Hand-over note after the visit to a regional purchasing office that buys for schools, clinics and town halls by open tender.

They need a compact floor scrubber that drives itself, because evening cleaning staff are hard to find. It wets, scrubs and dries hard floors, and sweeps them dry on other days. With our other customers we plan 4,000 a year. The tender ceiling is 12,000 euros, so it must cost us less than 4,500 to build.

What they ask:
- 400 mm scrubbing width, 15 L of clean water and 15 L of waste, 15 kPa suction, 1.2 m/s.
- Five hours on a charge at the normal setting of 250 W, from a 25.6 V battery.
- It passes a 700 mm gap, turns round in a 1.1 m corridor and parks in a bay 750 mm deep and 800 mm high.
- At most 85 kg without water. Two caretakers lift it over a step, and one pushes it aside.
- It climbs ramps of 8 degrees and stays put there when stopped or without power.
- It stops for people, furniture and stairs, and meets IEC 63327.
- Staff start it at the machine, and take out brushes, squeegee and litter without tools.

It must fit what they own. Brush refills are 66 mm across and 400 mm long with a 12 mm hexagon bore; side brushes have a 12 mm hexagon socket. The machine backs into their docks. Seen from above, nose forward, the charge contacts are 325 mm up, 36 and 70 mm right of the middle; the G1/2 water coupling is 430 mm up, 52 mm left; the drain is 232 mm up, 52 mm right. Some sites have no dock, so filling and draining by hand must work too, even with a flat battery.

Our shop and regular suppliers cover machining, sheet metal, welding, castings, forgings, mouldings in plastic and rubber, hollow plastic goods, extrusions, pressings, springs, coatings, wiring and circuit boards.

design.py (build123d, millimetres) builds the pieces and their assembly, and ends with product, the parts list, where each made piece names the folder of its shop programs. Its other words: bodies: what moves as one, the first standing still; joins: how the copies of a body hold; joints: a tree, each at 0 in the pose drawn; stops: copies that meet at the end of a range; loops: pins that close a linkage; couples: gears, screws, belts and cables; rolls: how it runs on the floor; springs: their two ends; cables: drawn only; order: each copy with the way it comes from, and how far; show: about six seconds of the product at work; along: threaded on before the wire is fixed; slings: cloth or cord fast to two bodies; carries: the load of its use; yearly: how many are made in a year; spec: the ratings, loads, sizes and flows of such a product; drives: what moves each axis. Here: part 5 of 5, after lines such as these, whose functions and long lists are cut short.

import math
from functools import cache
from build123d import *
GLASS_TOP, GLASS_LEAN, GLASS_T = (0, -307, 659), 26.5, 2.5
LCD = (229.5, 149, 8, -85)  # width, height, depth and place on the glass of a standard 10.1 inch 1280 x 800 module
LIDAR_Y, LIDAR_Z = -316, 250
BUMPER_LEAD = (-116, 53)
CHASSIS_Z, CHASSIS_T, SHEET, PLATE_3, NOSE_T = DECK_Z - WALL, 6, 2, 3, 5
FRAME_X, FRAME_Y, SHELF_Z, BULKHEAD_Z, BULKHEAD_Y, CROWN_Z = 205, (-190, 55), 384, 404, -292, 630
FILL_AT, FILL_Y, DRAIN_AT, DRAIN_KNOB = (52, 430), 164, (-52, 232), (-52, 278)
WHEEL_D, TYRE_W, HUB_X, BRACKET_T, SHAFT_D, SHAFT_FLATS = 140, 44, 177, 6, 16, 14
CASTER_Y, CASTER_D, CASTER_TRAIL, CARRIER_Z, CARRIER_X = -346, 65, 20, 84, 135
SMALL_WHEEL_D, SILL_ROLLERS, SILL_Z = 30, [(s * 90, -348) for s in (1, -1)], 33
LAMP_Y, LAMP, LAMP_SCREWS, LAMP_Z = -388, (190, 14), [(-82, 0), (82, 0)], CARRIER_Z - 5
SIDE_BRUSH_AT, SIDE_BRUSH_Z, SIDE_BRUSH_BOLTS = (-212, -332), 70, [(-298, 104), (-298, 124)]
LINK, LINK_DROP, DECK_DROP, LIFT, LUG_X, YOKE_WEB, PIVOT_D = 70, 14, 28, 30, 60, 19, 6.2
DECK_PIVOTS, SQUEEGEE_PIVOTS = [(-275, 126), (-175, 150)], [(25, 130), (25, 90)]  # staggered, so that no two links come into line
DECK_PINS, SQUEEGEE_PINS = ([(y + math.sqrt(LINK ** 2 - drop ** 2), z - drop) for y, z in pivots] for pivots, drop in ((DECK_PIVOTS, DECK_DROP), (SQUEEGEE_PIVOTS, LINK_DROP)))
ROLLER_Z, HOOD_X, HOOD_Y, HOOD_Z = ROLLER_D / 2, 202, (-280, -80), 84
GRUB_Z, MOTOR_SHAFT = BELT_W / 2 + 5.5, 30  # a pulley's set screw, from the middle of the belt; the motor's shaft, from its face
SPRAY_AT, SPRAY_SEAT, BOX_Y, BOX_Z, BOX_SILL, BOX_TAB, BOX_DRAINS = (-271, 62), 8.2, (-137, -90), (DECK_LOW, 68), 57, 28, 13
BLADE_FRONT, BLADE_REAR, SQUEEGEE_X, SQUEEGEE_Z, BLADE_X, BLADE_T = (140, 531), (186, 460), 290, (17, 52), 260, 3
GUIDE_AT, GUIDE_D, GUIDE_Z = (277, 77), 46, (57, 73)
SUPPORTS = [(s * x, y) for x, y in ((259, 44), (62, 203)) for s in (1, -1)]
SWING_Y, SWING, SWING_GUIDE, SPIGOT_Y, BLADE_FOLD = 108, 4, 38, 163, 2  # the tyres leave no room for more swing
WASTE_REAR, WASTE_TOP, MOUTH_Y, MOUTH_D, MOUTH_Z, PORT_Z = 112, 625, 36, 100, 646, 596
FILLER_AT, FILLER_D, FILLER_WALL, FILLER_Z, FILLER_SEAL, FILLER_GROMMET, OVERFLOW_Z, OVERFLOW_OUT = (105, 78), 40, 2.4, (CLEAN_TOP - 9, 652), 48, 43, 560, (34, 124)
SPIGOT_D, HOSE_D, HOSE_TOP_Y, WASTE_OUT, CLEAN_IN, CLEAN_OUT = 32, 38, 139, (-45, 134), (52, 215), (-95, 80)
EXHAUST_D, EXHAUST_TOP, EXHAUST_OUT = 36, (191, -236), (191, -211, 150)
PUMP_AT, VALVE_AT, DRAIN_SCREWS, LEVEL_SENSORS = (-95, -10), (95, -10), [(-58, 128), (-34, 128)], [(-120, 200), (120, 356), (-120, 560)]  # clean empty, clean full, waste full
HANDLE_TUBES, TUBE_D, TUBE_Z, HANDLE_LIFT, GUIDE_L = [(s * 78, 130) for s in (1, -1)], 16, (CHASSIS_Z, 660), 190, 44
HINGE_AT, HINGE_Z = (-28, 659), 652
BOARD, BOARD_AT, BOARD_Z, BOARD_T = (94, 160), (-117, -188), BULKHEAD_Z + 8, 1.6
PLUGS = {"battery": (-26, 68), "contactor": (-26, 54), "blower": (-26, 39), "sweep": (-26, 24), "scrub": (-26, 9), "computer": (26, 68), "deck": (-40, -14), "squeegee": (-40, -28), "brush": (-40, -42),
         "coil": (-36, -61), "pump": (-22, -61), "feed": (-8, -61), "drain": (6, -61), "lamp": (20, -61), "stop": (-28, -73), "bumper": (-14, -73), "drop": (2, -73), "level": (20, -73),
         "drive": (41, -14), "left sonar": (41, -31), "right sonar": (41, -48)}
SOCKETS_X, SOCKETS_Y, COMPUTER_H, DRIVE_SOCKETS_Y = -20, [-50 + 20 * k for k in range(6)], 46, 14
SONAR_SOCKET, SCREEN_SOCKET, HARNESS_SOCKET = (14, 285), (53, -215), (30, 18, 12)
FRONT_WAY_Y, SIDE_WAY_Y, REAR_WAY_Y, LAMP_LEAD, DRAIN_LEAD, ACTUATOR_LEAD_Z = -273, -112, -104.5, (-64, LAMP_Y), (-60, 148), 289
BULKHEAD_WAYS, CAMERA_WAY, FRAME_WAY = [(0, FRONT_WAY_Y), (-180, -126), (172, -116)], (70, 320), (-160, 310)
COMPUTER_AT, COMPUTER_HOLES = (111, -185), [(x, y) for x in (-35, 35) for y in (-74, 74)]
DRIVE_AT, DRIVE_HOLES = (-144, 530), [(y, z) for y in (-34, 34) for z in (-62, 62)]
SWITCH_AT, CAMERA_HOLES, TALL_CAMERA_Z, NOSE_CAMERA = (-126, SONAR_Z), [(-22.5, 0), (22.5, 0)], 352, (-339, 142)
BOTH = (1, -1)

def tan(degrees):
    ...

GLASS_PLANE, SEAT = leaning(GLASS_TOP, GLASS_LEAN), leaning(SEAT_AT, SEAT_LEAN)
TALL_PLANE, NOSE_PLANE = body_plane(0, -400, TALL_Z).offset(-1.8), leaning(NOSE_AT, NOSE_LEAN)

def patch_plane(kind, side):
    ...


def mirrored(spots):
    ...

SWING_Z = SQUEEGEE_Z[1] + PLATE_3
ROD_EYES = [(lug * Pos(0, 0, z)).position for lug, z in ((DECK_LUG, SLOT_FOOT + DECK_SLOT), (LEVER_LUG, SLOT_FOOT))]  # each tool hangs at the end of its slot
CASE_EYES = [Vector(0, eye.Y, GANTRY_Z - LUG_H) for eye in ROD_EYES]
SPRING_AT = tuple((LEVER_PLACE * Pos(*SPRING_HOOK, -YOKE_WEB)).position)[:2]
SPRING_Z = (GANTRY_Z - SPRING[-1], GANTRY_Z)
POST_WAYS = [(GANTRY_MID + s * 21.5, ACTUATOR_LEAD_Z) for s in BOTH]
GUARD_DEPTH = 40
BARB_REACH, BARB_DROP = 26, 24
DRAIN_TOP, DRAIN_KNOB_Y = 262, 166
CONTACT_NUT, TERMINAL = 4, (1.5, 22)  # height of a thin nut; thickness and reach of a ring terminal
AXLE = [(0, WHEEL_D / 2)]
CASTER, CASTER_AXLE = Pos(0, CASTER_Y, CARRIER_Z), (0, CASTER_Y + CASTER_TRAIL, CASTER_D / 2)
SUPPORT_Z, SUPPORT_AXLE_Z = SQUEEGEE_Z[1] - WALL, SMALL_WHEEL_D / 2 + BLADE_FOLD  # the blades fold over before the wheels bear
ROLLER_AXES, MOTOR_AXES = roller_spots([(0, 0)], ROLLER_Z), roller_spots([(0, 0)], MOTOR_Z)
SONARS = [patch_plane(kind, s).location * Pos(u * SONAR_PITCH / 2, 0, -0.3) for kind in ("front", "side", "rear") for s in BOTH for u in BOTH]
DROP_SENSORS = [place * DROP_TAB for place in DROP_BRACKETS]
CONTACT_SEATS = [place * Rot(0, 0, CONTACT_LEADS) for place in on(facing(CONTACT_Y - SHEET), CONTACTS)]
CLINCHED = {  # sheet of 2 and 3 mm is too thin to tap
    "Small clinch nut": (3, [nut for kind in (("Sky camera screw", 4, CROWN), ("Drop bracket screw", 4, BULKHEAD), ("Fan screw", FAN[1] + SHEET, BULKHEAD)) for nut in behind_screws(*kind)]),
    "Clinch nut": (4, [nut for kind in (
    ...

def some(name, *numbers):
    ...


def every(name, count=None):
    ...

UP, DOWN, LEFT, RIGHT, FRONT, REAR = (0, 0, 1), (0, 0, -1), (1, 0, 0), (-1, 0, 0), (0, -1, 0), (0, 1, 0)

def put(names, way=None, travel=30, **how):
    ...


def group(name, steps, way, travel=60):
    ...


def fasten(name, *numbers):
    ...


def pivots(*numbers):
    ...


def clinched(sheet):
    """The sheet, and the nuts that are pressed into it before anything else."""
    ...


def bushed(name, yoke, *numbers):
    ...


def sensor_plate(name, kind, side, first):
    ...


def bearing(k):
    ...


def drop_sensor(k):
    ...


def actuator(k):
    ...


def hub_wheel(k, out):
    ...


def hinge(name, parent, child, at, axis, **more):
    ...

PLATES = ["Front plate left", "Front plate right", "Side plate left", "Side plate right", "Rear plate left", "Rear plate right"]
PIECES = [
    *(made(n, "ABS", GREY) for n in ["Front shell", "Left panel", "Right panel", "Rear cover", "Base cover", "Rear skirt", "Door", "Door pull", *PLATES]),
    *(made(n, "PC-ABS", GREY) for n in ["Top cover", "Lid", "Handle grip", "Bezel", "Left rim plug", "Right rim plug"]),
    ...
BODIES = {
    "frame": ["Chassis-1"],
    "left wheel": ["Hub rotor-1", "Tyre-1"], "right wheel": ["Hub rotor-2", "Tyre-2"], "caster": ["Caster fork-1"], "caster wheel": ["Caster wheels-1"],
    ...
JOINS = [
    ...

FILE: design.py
    # Rubber that is stretched over a spigot or squeezed into a hole
    *([f"{a}-1", f"{b}-1", "press"] for a, b in [
        ("Spray plug", "Spray bar"), ("Air filter", "Float cage"), ("Suction hose", "Suction elbow"), ("Drain hose", "Drain spigot"), ("Drain hose", "Drain valve"), ("Muffler", "Blower"), ("Exhaust hose", "Muffler"),
        ("Filler seal", "Clean tank"), ("Filler seal", "Filler pipe"), ("Filler grommet", "Filler pipe"), ("Filler cap", "Filler pipe"), ("Fan hose", "Fan"), ("Window ring", "Sky window"), ("Window ring", "Top cover")]),
    *([f"Tank grommet-{k}", other, "press"] for k, tank in enumerate(("Clean", "Clean", "Waste"), 1) for other in (f"{tank} tank-1", f"Level sensor-{k}")),
    *([f"Peg grommet-{k + 1}", f"{('Front shell', 'Left panel', 'Right panel')[k // 2]}-1", "press"] for k in range(6)),
    *([f"Journal ring-{k}", f"Bearing inner-{k}", "press"] for k in (1, 2)),
    ["Spray elbow-1", "Spray bar-1", "press"], ["Coupling elbow-1", "Fill coupling-1", "press"],  # push-fit fittings, which grip by a toothed collet and seal by an O-ring
    ["Float cage-1", "Air elbow-1", "snap"], *([f"Tube bush-{k}", "Tank shelf-1", "snap"] for k in (1, 2)),
    *([f"{name}-{k}", sheet, "press"] for name, (_, nuts) in CLINCHED.items() for k, (sheet, _) in enumerate(nuts, 1)),
    *(join for k in (1, 2) for join in ([f"Door magnet-{k}", "Door-1", "glue"], [f"Door magnet-{k}", "Door keeper-1", "magnet"], [f"Lamp standoff-{k}", "Nose carrier-1", "press"],
                                        [f"Handle pin-{k}", f"Handle tube-{k}", "press"], [f"Handle pin-{k + 2}", f"Handle tube-{k}", "press"], [f"Idler pin-{k}", "Hood-1", "press"])),
    *([f"Board standoff-{k}", "Bulkhead-1", "press"] for k in range(1, 7)),
    *([f"Guide insert-{k}", "Squeegee body-1", "press"] for k in (1, 2)), *([f"Knob insert-{k}", "Blade clamp-1", "press"] for k in range(1, 7)),  # knurled, and set with heat
    *([f"Bearing outer-{k}", f"Bearing holder-{k}", "press"] for k in range(1, 5)),
    *([bush, BODIES[name][0], "press"] for name in ("front yoke", "rear yoke", "lever", "lower yoke", "carrier") for bush in BODIES[name] if bush.startswith("Bush")),
    ["Basket-1", "Waste tank-1", "rests"], ["Lid gasket-1", "Waste tank-1", "rests"],
]

# Below 0 each tool bears on the floor, and its actuator's pin runs on in the slotted lug. The deck lies on its bristles with 65 N, and follows 16 up and 8 down, which takes up
# 6 of wear. The squeegee is pressed with 55 N by its weight and spring, and follows 30 up and 10 down: the foot of an 8 degree ramp. The loops keep each pin at the end of its slot
LEVER_STROKE, DECK_SINK, SQUEEGEE_SINK = 31, 10, 12
JOINTS = [
    hinge("left wheel", "frame", "left wheel", (HUB_X + 28, *AXLE[0]), LEFT), hinge("right wheel", "frame", "right wheel", (-HUB_X - 28, *AXLE[0]), LEFT),
    hinge("caster swivel", "frame", "caster", (0, CASTER_Y, CARRIER_Z - 12), UP), hinge("caster wheel", "caster", "caster wheel", CASTER_AXLE, LEFT),
    *(hinge(f"sill roller {k}", "frame", f"sill roller {k}", (*at, SILL_Z), LEFT) for k, at in enumerate(SILL_ROLLERS, 1)),
    hinge("side brush", "frame", "side brush", (*SIDE_BRUSH_AT, SIDE_BRUSH_Z), UP),
    hinge("front yoke", "frame", "front yoke", (0, *DECK_PIVOTS[0]), LEFT), hinge("rear yoke", "frame", "rear yoke", (0, *DECK_PIVOTS[1]), LEFT), hinge("deck", "front yoke", "deck", (0, *DECK_PINS[0]), LEFT),
    hinge("lever", "frame", "lever", (0, *SQUEEGEE_PIVOTS[0]), LEFT), hinge("lower yoke", "frame", "lower yoke", (0, *SQUEEGEE_PIVOTS[1]), LEFT), hinge("carrier", "lever", "carrier", (0, *SQUEEGEE_PINS[0]), LEFT),
    *(hinge(f"{tool} actuator", "frame", f"{tool} actuator", eye, LEFT) for tool, eye in zip(("deck", "squeegee"), CASE_EYES)),
    {"name": "deck lift", "type": "slide", "on": "deck actuator", "moves": "deck rod", "at": list(ROD_EYES[0]), "axis": list(UP), "range": [-DECK_SINK, LIFT]},
    {"name": "squeegee lift", "type": "slide", "on": "squeegee actuator", "moves": "squeegee rod", "at": list(ROD_EYES[1]), "axis": list(DOWN), "range": [-SQUEEGEE_SINK, LEVER_STROKE]},
    *(hinge(f"{job} {part}", "deck", f"{job} {part}", (x, *axes[k]), LEFT) for k, job in enumerate(("sweep", "scrub")) for part, x, axes in (("roller", 0, ROLLER_AXES), ("motor", -HOOD_X, MOTOR_AXES))),
    hinge("squeegee swing", "carrier", "squeegee", (0, SWING_Y, SWING_Z), UP, range=[-SWING, SWING]),
    *(hinge(f"guide roller {k}", "squeegee", f"guide roller {k}", (*at, GUIDE_Z[0] + 8), UP) for k, at in enumerate(mirrored([GUIDE_AT]), 1)),
    *(hinge(f"support wheel {k}", "squeegee", f"support wheel {k}", (*at, SUPPORT_AXLE_Z), LEFT) for k, at in enumerate(SUPPORTS, 1)),
    hinge("lid", "frame", "lid", (0, *HINGE_AT), LEFT, range=[0, 95], holds_by=["Left hinge bracket-1", "Left hinge leaf-1"]),
    hinge("drain knob", "frame", "drain knob", (DRAIN_KNOB[0], DRAIN_KNOB_Y, DRAIN_KNOB[1]), REAR, range=[0, 90], holds_by=["Drain valve-1", "Drain knob-1"]),
    {"name": "handle", "type": "slide", "on": "frame", "moves": "handle", "at": [*HANDLE_TUBES[0], CROWN_Z], "axis": list(UP), "range": [0, HANDLE_LIFT], "holds_by": ["Friction ring-1", "Handle tube-1"]},
]

ORDER = [
    put("Chassis"), put(every("Chassis front liner", 2) + every("Chassis side liner", 2), DOWN, 8), put("Depth camera-1", FRONT), *fasten("Nose camera screw"),
    *group("nose", [
        put("Nose carrier"), put(every("Lamp standoff", 2), UP, 11), put(every("Nose grommet", 2), UP, 8),
        *(put([f"Sill fork-{k}", f"Sill roller-{k}"], DOWN) for k in (1, 2)), *fasten("Sill roller screw"), put(["Caster plate", "Caster fork", "Caster wheels"], DOWN), *fasten("Caster screw"), put(every("Caster nut", 4), UP, 10),
        put("Lamp board", DOWN), put("Diffuser", DOWN), *fasten("Lamp screw")], DOWN), *fasten("Nose carrier screw"),
    *group("side brush drive", [put("Brush bracket"), put(["Brush gearmotor", "Brush shaft"], UP), *fasten("Gearmotor screw"), put("Brush hub", DOWN), *fasten("Hub screw")], RIGHT), *fasten("Brush bracket screw"),
    *group("base", [put("Base cover"), put("Nose window", tuple(NOSE_PLANE.z_dir)), put("Nose trim", tuple(NOSE_PLANE.z_dir)), put("Bumper switch", UP, 190), put("Bumper", UP, 190)], UP, 140), put("Rear skirt", UP, 60), *fasten("Base screw"),
    put(["Drain valve", "Drain knob"], UP), *fasten("Drain valve screw"), put(["Pump", "Feed valve", "Door keeper"], DOWN, 130), *fasten("Pump screw"), *fasten("Keeper screw"),
    *(step for k in (1, 2) for step in group(f"post {k}", clinched(f"Gantry post-{k}"), UP, 30)), *fasten("Post screw"), put(every("Post grommet", 2), RIGHT, 8),
    bushed("bushed lever", "Lift lever", 9, 10, 13, 14), bushed("bushed lower yoke", "Yoke-3", 11, 12, 15, 16), bushed("bushed front yoke", "Yoke-1", 1, 2, 5, 6), bushed("bushed rear yoke", "Yoke-2", 3, 4, 7, 8),
    *group("squeegee lift", [
        put("Squeegee hanger"), put("@bushed lever", DOWN, 70), *pivots(9, 10), put("Long lug-1", UP), *fasten("Lug screw", 3, 4), put("@bushed lower yoke", DOWN), *pivots(11, 12),
        put("Squeegee carrier", REAR), *pivots(13, 14, 15, 16), put(some("Bush", 17, 18, 19), DOWN, 5), put("Swing plate", DOWN), put(every("Swing screw", 3), UP, 17), put(some("Pivot nut", 17, 18, 19), DOWN, 9), *actuator(2)], DOWN, 320), *fasten("Squeegee hanger screw"),
    *group("brush deck", [
        put("Hood"), put(every("Idler pin", 2), LEFT, 12), put("Deck saddle", UP), *fasten("Saddle screw"), put("Slotted lug-1", UP), *fasten("Lug screw", 1, 2), put("@bushed front yoke", UP), put("@bushed rear yoke", UP), *pivots(5, 6, 7, 8),
        *group("hanger", clinched("Deck hanger"), UP, 50), *pivots(1, 2, 3, 4), put("Drive plate", RIGHT), *fasten("Drive plate screw"), *(put([f"Roller motor-{k}", f"Motor rotor-{k}"], LEFT, MOTOR_SHAFT + 2) for k in (1, 2)), *fasten("Motor screw"),
        *bearing(3), *bearing(4), put(every("Roller shaft", 2), LEFT, 450), put(every("Journal ring", 2), LEFT, 8), put("Spray bar", LEFT, 420), put("Spray plug", RIGHT, 10),
        put(every("Roller pulley", 2) + every("Motor pulley", 2), RIGHT, 31), put(every("Roller grub", 2) + every("Motor grub", 2), UP, 6), put(every("Belt", 2), in_place="wound"), put("Belt guard", RIGHT, GUARD_DEPTH + 2), *fasten("Guard screw"),
        put("Spray elbow", LEFT, 12), *actuator(1)], DOWN, 320), *fasten("Deck hanger screw"),
    *hub_wheel(1, LEFT), *hub_wheel(2, RIGHT), *fasten("Wheel bracket screw"),
    put("Squeegee spring", UP, 240), *group("gantry", [put("Gantry plate"), put(every("Lug", 2), DOWN), *fasten("Lug screw", 5, 6, 7, 8)], UP, 40), *fasten("Gantry screw"),
    *(step for k in (4, 3) for step in (put(f"Clevis pin-{k}", RIGHT, 55), put(f"Clip-{k}", FRONT, 70))),
    *group("squeegee", [
        put("Squeegee body"), put(every("Guide insert", 2), UP, 9), put(["Front blade", "Rear blade"], DOWN, 40),
        *group("blade clamp", [put("Blade clamp"), put(every("Knob insert", 6), UP, 9)], DOWN), *fasten("Clamp screw"), put(some("Small knob", 1, 2), UP, 14),
        *(put([f"Support fork-{k}", f"Support wheel-{k}"], DOWN) for k in range(1, 5)), *fasten("Support screw"), put(every("Guide roller", 2), UP), put(every("Guide axle", 2), UP, 26)], REAR, 200),
    put(every("Squeegee knob", 2), UP, 16), put("Battery", UP, 100), *fasten("Battery screw"),
    *group("left side", [*clinched("Left frame"), put(some("Peg grommet", 3, 4), LEFT, 8), put("Wheel drive", RIGHT), *fasten("Wheel drive screw"), put(["Charge socket", "Harness socket-1"], LEFT), put("Panel nut-2", RIGHT)], UP, 100),
    *group("right side", [*clinched("Right frame"), put(some("Peg grommet", 5, 6), RIGHT, 8), put("Big grommet-5", RIGHT, 8), put(["Contactor", "Fuse holder"], LEFT), *fasten("Contactor screw"),
                          put(["Main switch", "Harness socket-2"], RIGHT), put("Panel nut-3", LEFT)], UP, 100), *fasten("Frame screw"), put("Charge guard", RIGHT), *fasten("Charge guard screw"),
    *group("clean water", [put("Clean tank"), put("Strainer", DOWN), put("Fill elbow", REAR), put("Filler seal", UP), put(every("Tank grommet", 2), FRONT, 12), put(every("Level sensor", 2), FRONT)], UP, 520),
    *group("shelf", [*clinched("Tank shelf"), put(every("Tube bush", 2), UP, 8), put(every("Tank pad", 2), DOWN)], [[0, 0, 5], [0, 280, 0]], 0), *fasten("Shelf screw"),
    *group("filler", [put("Filler pipe"), put("Overflow elbow", REAR)], UP, 280),
    *group("electrics", [
        *clinched("Bulkhead"), put(every("Board standoff", 6), DOWN, 11), put(every("Big grommet", 3), UP, 8), put(["Big grommet-4", *every("Peg grommet", 2)], FRONT, 8),
        put([*every("Bulkhead front liner", 2), "Bulkhead side liner"], DOWN, 5), put("Lidar", DOWN), *fasten("Lidar screw"), put("Depth camera-2", FRONT), *fasten("Tall camera screw"),
        put(["Control board", "Computer", "Fan"], UP), *fasten("Board screw"), *fasten("Computer screw"), *fasten("Fan screw"), put("Grip bracket", FRONT), *fasten("Grip screw"),
        *drop_sensor(1), *drop_sensor(2), *fasten("Drop bracket screw"),
        *group("blower", [put("Blower"), put(every("Isolator", 3), DOWN, 8), put("Muffler", LEFT), put("Air gasket", UP)], UP), *fasten("Isolator screw")], FRONT, 260), *fasten("Bulkhead screw"),
    put("Exhaust hose", in_place="threaded"), put("Fan hose", DOWN, 260), put("Suction hose", UP, 580), put("Drain hose", UP, 200),
    *group("waste water", [
        put("Waste tank"), put("Air elbow", FRONT), put("Suction elbow", REAR), put("Drain spigot", DOWN),
        *group("float valve", [put(["Float cage", "Float ball"]), put("Air filter", DOWN, 110)], [[0, 86, 0], [0, 0, 160]], 0), put("Tank grommet-3", FRONT, 12), put("Level sensor-3", FRONT)], UP, 280),
    *group("crown", [
        *clinched("Crown plate"), *(step for k in (1, 2) for step in group(f"guide {k}", [put(f"Handle guide-{k}"), put(f"Friction ring-{k}", UP)], DOWN)), *fasten("Guide screw"),
        put([*some("Big grommet", 6, 7), "Filler grommet"], UP, 8), put(["Sky camera", "Harness socket-3"], UP), *fasten("Sky camera screw")], UP), *fasten("Crown screw"),
    put("Filler cap", UP), put("Basket", UP, 100), *group("tank lid", [put("Tank lid"), put("Lid gasket", DOWN)], UP),
    *group("face", [
        put("Front shell"), *group("screen", [put("Bezel"), put("Touchscreen", tuple(GLASS_PLANE.z_dir))], tuple(SEAT.z_dir)), *fasten("Bezel screw"), *(put(n, tuple(TALL_PLANE.z_dir)) for n in ("Tall window", "Tall trim")),
        *(step for k, (kind, s) in enumerate([("front", 1), ("front", -1), ("side", 1), ("side", -1)]) for step in sensor_plate(PLATES[k], kind, s, 2 * k + 1)),
        *(put(f"Service flap-{k}", tuple(patch_plane("flap", s).z_dir)) for k, s in enumerate(BOTH, 1))], [[0, -25, 0], [0, 0, 540]], 0),
    *group("left wing", [put("Left panel"), *sensor_plate(PLATES[4], "rear", 1, 9)], LEFT, 180), *group("right wing", [put("Right panel"), *sensor_plate(PLATES[5], "rear", -1, 11)], RIGHT, 180), *fasten("Shell screw"),
    *group("band", [put("Light band"), put("Band lamp", FRONT)], REAR, 80), *fasten("Band screw"),
    *group("top", [
        put("Top cover"), put(["Stop switch", "Stop button"], UP), put("Panel nut-1", DOWN), put("Left rim plug", LEFT), put("Right rim plug", RIGHT),
        *(put([f"{side} hinge bracket", f"{side} hinge leaf"], DOWN) for side in ("Left", "Right")), *fasten("Hinge screw", 1, 2, 3, 4), put("Lid", UP), put(every("Lid pad", 2), DOWN), *fasten("Hinge screw", 5, 6, 7, 8)], UP), *fasten("Top screw"),
    put("Window ring", UP), put("Sky window", UP),
    *group("handle", [put("Handle grip"), put(every("Handle tube", 2), DOWN), put(some("Handle pin", 1, 2), FRONT)], UP, 510), put(some("Handle pin", 3, 4), REAR),
    *group("back", [put("Rear cover"), put([*every("Charge contact", 2), "Fill coupling"], REAR), put([*every("Contact nut", 2), "Fill nut"], FRONT), put("Coupling elbow", FRONT),
                    put(every("Ring terminal", 2), FRONT), put(some("Contact nut", 3, 4), FRONT)], REAR, 80), *fasten("Rear cover screw"),
    # What the operator takes out goes in last, through the door's opening
    put(["Sweep roller", "Scrub roller"], LEFT, 470), *group("idler", [put("Idler plate"), *bearing(1), *bearing(2)], LEFT, 70), put("Debris box", LEFT, 480), put(some("Small knob", 3, 4), LEFT, 60),
    *group("door", [put("Door"), put(every("Door magnet", 2), RIGHT), put("Door pull", LEFT)], LEFT),
]


def cable(d, *way, finish="black rubber"):
    """A cable through these corners, which are rounded to 3.3 d; from a body's name on, it is carried by that body."""
    holder, corners = "frame", []
    for item in way:
        if isinstance(item, str):
            holder = item
        else:
            corners.append((holder, Vector(item)))
    runs = [(b - a).normalized() for (_, a), (_, b) in zip(corners, corners[1:])]
    through = [(*corners[0], runs[0])]
    for (holder, at), a, b in zip(corners[1:], runs, runs[1:]):
        reach = max(3.3 * d * tan(a.get_angle(b) / 2), 1.5 * d)
        through += [(holder, at - a * reach, a), (holder, at + b * reach, b)]
    through.append((*corners[-1], runs[-1]))
    return {"d": d, "finish": finish, "through": [[name, [round(v, 2) for v in at], [round(v, 3) for v in run]] for name, at, run in through]}


def plug(name, z, dx=0):
    """From a plug on the control board straight up to z."""
    x, y = BOARD_AT[0] + PLUGS[name][0] + dx, BOARD_AT[1] + PLUGS[name][1]
    return [(x, y, BOARD_Z + BOARD_T), (x, y, z)]


def socket(k, z):
    """From height z down into a socket on top of the computer, with room for its plug."""
    x, y = COMPUTER_AT[0] + SOCKETS_X, COMPUTER_AT[1] + SOCKETS_Y[k]
    return [(x, y, z), (x, y, BULKHEAD_Z + COMPUTER_H - 6)]


def to_drive(x, z):
    """From x straight into a socket of the wheel drive."""
    y = DRIVE_AT[0] + DRIVE_SOCKETS_Y
    return [(x, y, z), (FRAME_X - 26, y, z)]


def from_contact(k):
    return [(CONTACT_SEATS[k] * Pos(TERMINAL[1] + run, 0, CONTACT_NUT + TERMINAL[0] / 2)).position for run in (0, 14)]


def to_drop_sensor(k):
    return [(DROP_SENSORS[k] * Pos(-BOTH[k] * run, 0, 7)).position for run in (32, 15)]


def riser(x, z0, z1):
    return [(x, FRONT_WAY_Y, z0), (x, FRONT_WAY_Y, z1)]


def side_way(x, y, top, lane, low):
    """Down through the bulkhead at x, y and through the chassis at x = lane."""
    return [(x, y, top), (x, y, 375), (lane, SIDE_WAY_Y, 200), (lane, SIDE_WAY_Y, low)]


def to_hub(side):
    return [(side * 126, -55, 135), (side * 126, 0, WHEEL_D / 2), (side * (HUB_X + 10), 0, WHEEL_D / 2)]


def to_actuator(k, tool, x, top):
    y = POST_WAYS[1 - k][0]
    return cable(4, *plug(tool, top), (x, REAR_WAY_Y, top), (x, REAR_WAY_Y, 339), (-53, -94, 317), (-55, y, ACTUATOR_LEAD_Z), f"{tool} actuator", (-16.5, y, ACTUATOR_LEAD_Z))


def sonar_chain(side, lead):
    """The bus runs to a socket on the frame, and from there from sensor to sensor: forward in the shell, and by a slack loop to the side panel."""
    tails = [[[(SONARS[k] * Pos(0, v, z)).position for z in (-19, -29)] for v in (1.5, -1.5)] for k in ([4, 5, 0, 1, 9, 8] if side > 0 else [7, 6, 3, 2, 10, 11])]
    x, (y, z), reach = side * (FRAME_X + 6), SONAR_SOCKET, HARNESS_SOCKET[0] / 2 - 6
    feed = [*lead, (side * 200, -268, z + 25), (side * 224, -235, z + 4), (x, -150, z + 4), (x, y - reach, z + 4)]
    to_shell = [(x, y - reach, z - 4), (x, SWITCH_AT[0] - 30, z - 4), *tails[0][0][::-1]]
    to_panel = [(x, y + reach, z), (x, y + 36, z), (x, y + 30, z + 85), (x, y + 66, z + 85), (x - side * 4, y + 60, z), *tails[4][0][::-1]]
    return [cable(2.5, *way) for way in (feed, to_shell, to_panel, *([*tails[k][1], *tails[k + 1][0][::-1]] for k in (0, 1, 2, 4)))]


SCREEN_LEAD = [GLASS_PLANE.from_local_coords((SCREEN_SOCKET[0], -45, -GLASS_T - LCD[2] - run)) for run in (0, 30)]
RED, TUBE = "#b02820 plastic", "#cfe3ee plastic"
BARB_Y, OVERFLOW_BARB = WASTE_REAR + BARB_REACH, (FILLER_AT[0], FILLER_AT[1] + FILLER_D / 2 + BARB_REACH)

# Rails:
#   BAT  25.6 V 60 A    battery > fuse > main switch > contactor and control board (10 mm2)
#   Charging, 20 A      rear contacts or side socket > a 25 A fuse and an ideal diode each, in the charge guard > the battery's fuse; contacts and socket are dead until a charger feeds them
#   MOT  25.6 V 55 A    the contactor's first pole > wheel drive (2 x 15 A peak); its second pole > cleaning drives on the control board (25 A, two leads of 6 mm2)
#   12 V 5 A, 5 V 1 A, 3.3 V 0.2 A    converters on the control board, fed from BAT, so that the computer stays on in a stop; 12 V carries 45 W
# Loads, their drivers and their cables:
#   hub motors, encoders, brakes wheel drive, one 7 mm hybrid cable each through the hollow shaft; the drive takes CAN from the board and holds the brakes off while it has MOT,
#   blower 10 A, rollers 2 x 6 A built-in drivers on MOT, fused at 15, 7.5 and 7.5 A, with speed and tacho wires in the same cable, from the board
#   lift actuators, side brush   one DRV8871 bridge each on MOT, which limits their current (lifts 0.64 A, brush 1.9 A); the actuators hold by their screws
#   pump, feed and drain valves  one low-side switch each, behind a 3 A fuse on MOT; contactor coil and lamps likewise on their rails
#   stop button                  its first contact lies in the contactor's coil and so cuts MOT; the second tells the controller
#   bumper                       an analogue input reads the strip's end resistor, so that a broken lead stops the robot as a bump does
#   drop, level and ultrasonic sensors    inputs and two serial buses of the board, 5 V
#   screen, lidar, three cameras, fan     computer, which has 12 V and CAN from the board
# Each lead of a small load is one cable with all its cores. Water tubes are drawn as cables
CABLES = [
    cable(6, (-162, -175, 355), (-184, -175, 355), (-184, -175, 425), (-190, -162, 477), finish=RED),  # battery to fuse
    cable(6, (-188, -138, 477), (-180, -126, 430), (-180, -126, 385), (-158, -126, 320), (-158, -126, 255), (-179, -126, 255), finish=RED),  # fuse to main switch
    cable(6, (-179, -126, 247), (-158, -126, 247), (-160, -165, 285), (-176, -202, 345), (-176, -202, 565), (-176, -170, 565), finish=RED),  # main switch to contactor
    cable(5, (-159, -138, 572), (-139, -138, 572), *plug("battery", 480, 3.6)[::-1], finish=RED),  # BAT to the board
    cable(6, (-162, -190, 355), (-184, -190, 355), (-184, -190, 470), *plug("battery", 470, -3.6)[::-1]),  # battery minus
    cable(5, (-159, -160, 548), (-137, -160, 548), *plug("contactor", 485, 3.6)[::-1], finish=RED),  # BAT from the board to the second pole
    cable(5, (-159, -146, 544), (-139, -146, 544), *plug("contactor", 485, -3.6)[::-1], finish=RED),  # and back as MOT
    cable(6, (-180, -150, 582), (-180, -150, 612), (-120, -235, 612), (124, -235, 612), *to_drive(124, 584), finish=RED),  # MOT to the wheel drive
    cable(6, (-162, -183, 347), (-184, -183, 347), (-175, -184, 392), (-175, -184, 470), (-150, -200, 600), (-115, -245, 602), (115, -245, 602), *to_drive(115, 572)),  # and its minus
    cable(5, *from_contact(0), (-135, 165, 275), (-192, 128, 215), (-222, 62, 192), (-222, -40, 192), (-222, -84, 346), (-222, -129, 346), finish=RED),  # dock contacts to the charge guard, slack for the rear cover
    cable(5, *from_contact(1), (-92, 176, 288), (-135, 166, 262), (-192, 129, 205), (-222, 62, 185), (-229, -46, 185), (-229, -92, 300), (-220, -92, 360), (-220, -129, 360)),
    cable(5, (-220, -156, 332), (-220, -157, 313), (-182, -157, 313), (-157, -137, 280), (-157, -131, 254), (-179, -131, 254), finish=RED),  # charge guard to the main switch's fused terminal
    cable(5, (-224, -165, 332), (-224, -165, 312), (-178, -165, 312), (-157, -178, 325), (-157, -178, 344)),  # and to battery minus
    cable(7, (179, -126, 251), (155, -126, 251), (157, -99, 374), (-166, -99, 374), (-168, -160, 305), (-232, -160, 305), (-222, -143, 332)),  # charging socket to the charge guard
    cable(7, *to_drive(120, 514)[::-1], (120, -106, 468), *side_way(*BULKHEAD_WAYS[2], 444, 166, 135), *to_hub(1)),  # left hub motor
    cable(7, *to_drive(128, 482)[::-1], (138, -258, 482), (20, -256, 508), (-184, -256, 500), *side_way(-184, -212, 450, -168, 135), *to_hub(-1)),  # right hub motor
    cable(3, *plug("drive", 464), (-50, -264, 464), (60, -264, 574), (134, -191, 568), *to_drive(134, 546)),  # CAN to the wheel drive
    cable(6, *plug("blower", 476), (-43.7, -165, 476)),
    cable(5, *plug("sweep", 488), *riser(-80, 488, 145), "deck", (-80, *MOTOR_AXES[0]), (92 - HOOD_X, *MOTOR_AXES[0])),
    cable(5, *plug("scrub", 482), *riser(-87, 482, 148), (-87, -215, 148), "deck", (-87, *MOTOR_AXES[1]), (92 - HOOD_X, *MOTOR_AXES[1])),
    to_actuator(0, "deck", -68.5, 456), to_actuator(1, "squeegee", -64, 462),
    cable(4, *plug("brush", 470), *riser(-124, 470, 146), (-175, FRONT_WAY_Y, 146), (-185, -300, 120), (-201, -319, 120)),
    cable(4, *plug("pump", 446), *side_way(-174, -222, 446, -160, 145), (-95, -90, 145), (-95, -55, 145)),
    cable(4, *plug("feed", 451), *side_way(-180, -227, 451, -176, 128), (-110, -80, 128), (-71, -66, 150), (-68, -14, 154), (81, -14, 154)),
    cable(4, *plug("drain", 456), *side_way(-173, -214, 456, -183, 150), (-120, -70, 150), (-120, 110, 150), (*DRAIN_LEAD, 148), (*DRAIN_LEAD, CHASSIS_Z)),
    cable(3, *plug("coil", 545), (-170, -170, 545)),
    cable(4, *plug("stop", 478), (-103, -128, 560), (-103, -128, 645), (-8, -78, 645)),
    cable(3, *plug("lamp", 446), *riser(-117, 446, 135), (-100, -330, 106), (*LAMP_LEAD, 106), (*LAMP_LEAD, LAMP_Z)),
    cable(2.5, *plug("lamp", 512, 2.5), (-109, -123, 560), (-109, -123, 638), (-104, 144, 634), (-104, 146, 624)),  # light band
    cable(3, *plug("bumper", 452), *riser(-105, 452, 135), (-120, -330, 112), (BUMPER_LEAD[0], -366, 112), (BUMPER_LEAD[0], -366, BUMPER_LEAD[1]), (BUMPER_LEAD[0], -411, BUMPER_LEAD[1])),
    cable(3, *plug("drop", 458), *riser(-74, 458, 255), *to_drop_sensor(1)),
    cable(3, *plug("drop", 463, 3), (-45, FRONT_WAY_Y - 10, 463), *riser(80, 463, 255), *to_drop_sensor(0)),
    cable(3, *plug("level", 494), (-73, REAR_WAY_Y, 470), (-73, REAR_WAY_Y, 355), (-120, -101, 260), (-120, -101, 212)),
    cable(3, *plug("level", 506, -3), (-47, REAR_WAY_Y, 480), (-47, REAR_WAY_Y, 365), (70, REAR_WAY_Y, 365), (90, -101, LEVEL_SENSORS[1][1]), (108, -101, LEVEL_SENSORS[1][1])),
    cable(3, *plug("level", 500, 3), (-120, -101, 522), (-120, -101, LEVEL_SENSORS[2][1] - 12)),
    *sonar_chain(1, [*plug("left sonar", 456), (-45, FRONT_WAY_Y - 6, 456), *riser(110, 456, 325)]), *sonar_chain(-1, [*plug("right sonar", 448), *riser(-66, 448, 325)]),
    cable(4, *plug("computer", 470), (20, -110, 480), *socket(5, 497)),
    cable(4, (10, -142, 643), (10, -114, 643), (99, -161, 648), (99, -161, 560), *socket(4, 505)),  # sky camera
    cable(4, *SCREEN_LEAD, (SCREEN_SOCKET[0], -286, 650), (SCREEN_SOCKET[0], -260, 650), (SCREEN_SOCKET[0], -244, 636), (SCREEN_SOCKET[0], SCREEN_SOCKET[1] - 9, 636)),  # screen to its socket on the crown plate
    cable(4, (SCREEN_SOCKET[0], SCREEN_SOCKET[1] + 9, 636), (SCREEN_SOCKET[0], -188, 636), (93, -169, 650), (93, -169, 560), *socket(3, 505)),
    cable(4, (45, -352, NOSE_CAMERA[1]), (70, -352, NOSE_CAMERA[1]), *riser(122, NOSE_CAMERA[1], 497), *socket(2, 497)),  # nose camera
    cable(4, (12.5, -305, 320), (70, -305, 320), *riser(70, 320, 497), *socket(1, 497)),  # tall camera
    cable(4, (0, LIDAR_Y + 27, 234), *riser(0, 234, 490), *socket(0, 492)),  # lidar
    cable(2.5, (158, -136, 420), (175, -136, 420), (175, -148, 420)),  # fan
    cable(8, (-111, 80, 140), (-148, 80, 140), (-148, -37, 140), (-115, -37, 140), finish=TUBE),  # water from the strainer to the pump
    cable(6, (-75, -24, 145), (81, -24, 145), finish=TUBE),  # pump to feed valve

    cable(6, (95, -30, 145), (95, -135, 145), (140, -200, 142), (205, -245, 138), "deck", (220, SPRAY_AT[0], 112), (220, SPRAY_AT[0], SPRAY_AT[1] + 8), finish=TUBE),  # feed valve to spray bar
    cable(12, (FILL_AT[0], BARB_Y, FILL_AT[1] - 10), (FILL_AT[0], BARB_Y, 352), (78, 170, 304), (CLEAN_IN[0], BARB_Y, 262), (CLEAN_IN[0], BARB_Y, CLEAN_IN[1] + BARB_DROP), finish=TUBE),  # dock coupling to clean tank, pushed in while the rear cover is held off
    cable(12, (*OVERFLOW_BARB, OVERFLOW_Z - BARB_DROP), (*OVERFLOW_BARB, 515), (96, 152, 478), (34, 150, 440), (30, 128, 370), (*OVERFLOW_OUT, 230), (*OVERFLOW_OUT, 150), finish=TUBE),  # vent and overflow, to the floor ahead of the squeegee
]


product = {
    "name": "Compact autonomous floor scrubber",
    "yearly": 4000,
    "pieces": {name: entry for piece in PIECES for name, entry in piece.items()},
    "bodies": BODIES,
    "joins": JOINS,
    "joints": JOINTS,
    "loops": [{"between": pair, "at": list(at), "axis": list(LEFT)} for pair, at in (
        (["rear yoke", "deck"], (0, *DECK_PINS[1])), (["deck rod", "deck"], ROD_EYES[0]), (["lower yoke", "carrier"], (0, *SQUEEGEE_PINS[1])), (["squeegee rod", "lever"], ROD_EYES[1]))],
    "couples": [{"follows": f"{job} motor", "drive": f"{job} roller", "between": [f"Motor pulley-{k}", f"Roller pulley-{k}"], "belt": f"Belt-{k}"} for k, job in ((1, "sweep"), (2, "scrub"))],
    "stops": [{"joint": "handle", "at": 0, "between": ["Handle tube-1", "Chassis-1"]}, {"joint": "handle", "at": HANDLE_LIFT, "between": ["Handle pin-3", "Handle guide-1"]},
              *({"joint": "squeegee swing", "at": s * SWING, "between": ["Bush-18", "Squeegee carrier-1"]} for s in BOTH)],
    "slings": [["Suction hose-1", "frame", "squeegee"]],  # a ribbed hose, which shortens and bends as the squeegee lifts and swings
    "springs": [{"copy": "Squeegee spring-1", "from": ["lever", [*SPRING_AT, SPRING_Z[0]]], "to": ["frame", [*SPRING_AT, SPRING_Z[1]]]}],
    "drives": [
        *({"joint": f"{side} wheel", "by": [f"Hub stator-{k}", f"Hub rotor-{k}"], "rated": 7, "peak": 16, "speed": 984, "brake": True} for k, side in ((1, "left"), (2, "right"))),
        *({"joint": f"{job} roller", "by": [f"Roller motor-{k}", f"Motor rotor-{k}"], "rated": 1.2, "peak": 3, "speed": 4500} for k, job in ((1, "sweep"), (2, "scrub"))),
        *({"joint": f"{tool} lift", "by": [f"Actuator case-{k}", f"Actuator rod-{k}"], "rated": 300, "peak": 400, "speed": 10, "brake": True} for k, tool in ((1, "deck"), (2, "squeegee"))),
        {"joint": "side brush", "by": ["Brush gearmotor-1", "Brush shaft-1"], "rated": 0.7, "peak": 2, "speed": 900}],
    "rolls": {"along": list(FRONT), "wheels": [["left wheel", "Tyre-1"], ["right wheel", "Tyre-2"], ["caster wheel", "Caster wheels-1"]]},
    "cables": CABLES,
    "order": ORDER,
    "carries": [{"on": ["Clean tank-1"], "newtons": 150}, {"on": ["Waste tank-1"], "newtons": 150}],
    "show": [
        {"move": {"deck lift": LIFT, "squeegee lift": LEVER_STROKE}, "seconds": 0.8},
        {"move": {"roll": 250}, "seconds": 1},
        {"move": {"deck lift": 0, "squeegee lift": 0}, "light": True, "seconds": 0.8},
        {"move": {"roll": 900, "sweep roller": 2160, "scrub roller": -2160, "side brush": 900}, "seconds": 2.4, "steady": True},  # litter rises between the rollers and over the rear one
        {"move": {"lid": 95, "handle": HANDLE_LIFT}, "seconds": 1},
        {"move": {"lid": 0, "handle": 0}, "seconds": 0.8}],
    # 250 W is the standard setting (blower 90, rollers 70, electronics 35, wheels 32, the rest 23); at full power the 1280 Wh last about 2.3 hours
    "spec": {"size": [None, 629, 695], "grams": 75000, "volts": 25.6, "watts": 250, "run_hours": 5,
             "flows": [{"of": "air", "bar": 0.15, "in": [0, SPIGOT_Y, SQUEEGEE_Z[1] + 4], "out": [*EXHAUST_OUT[:2], EXHAUST_OUT[2] + 4], "bore": 20}]},
}
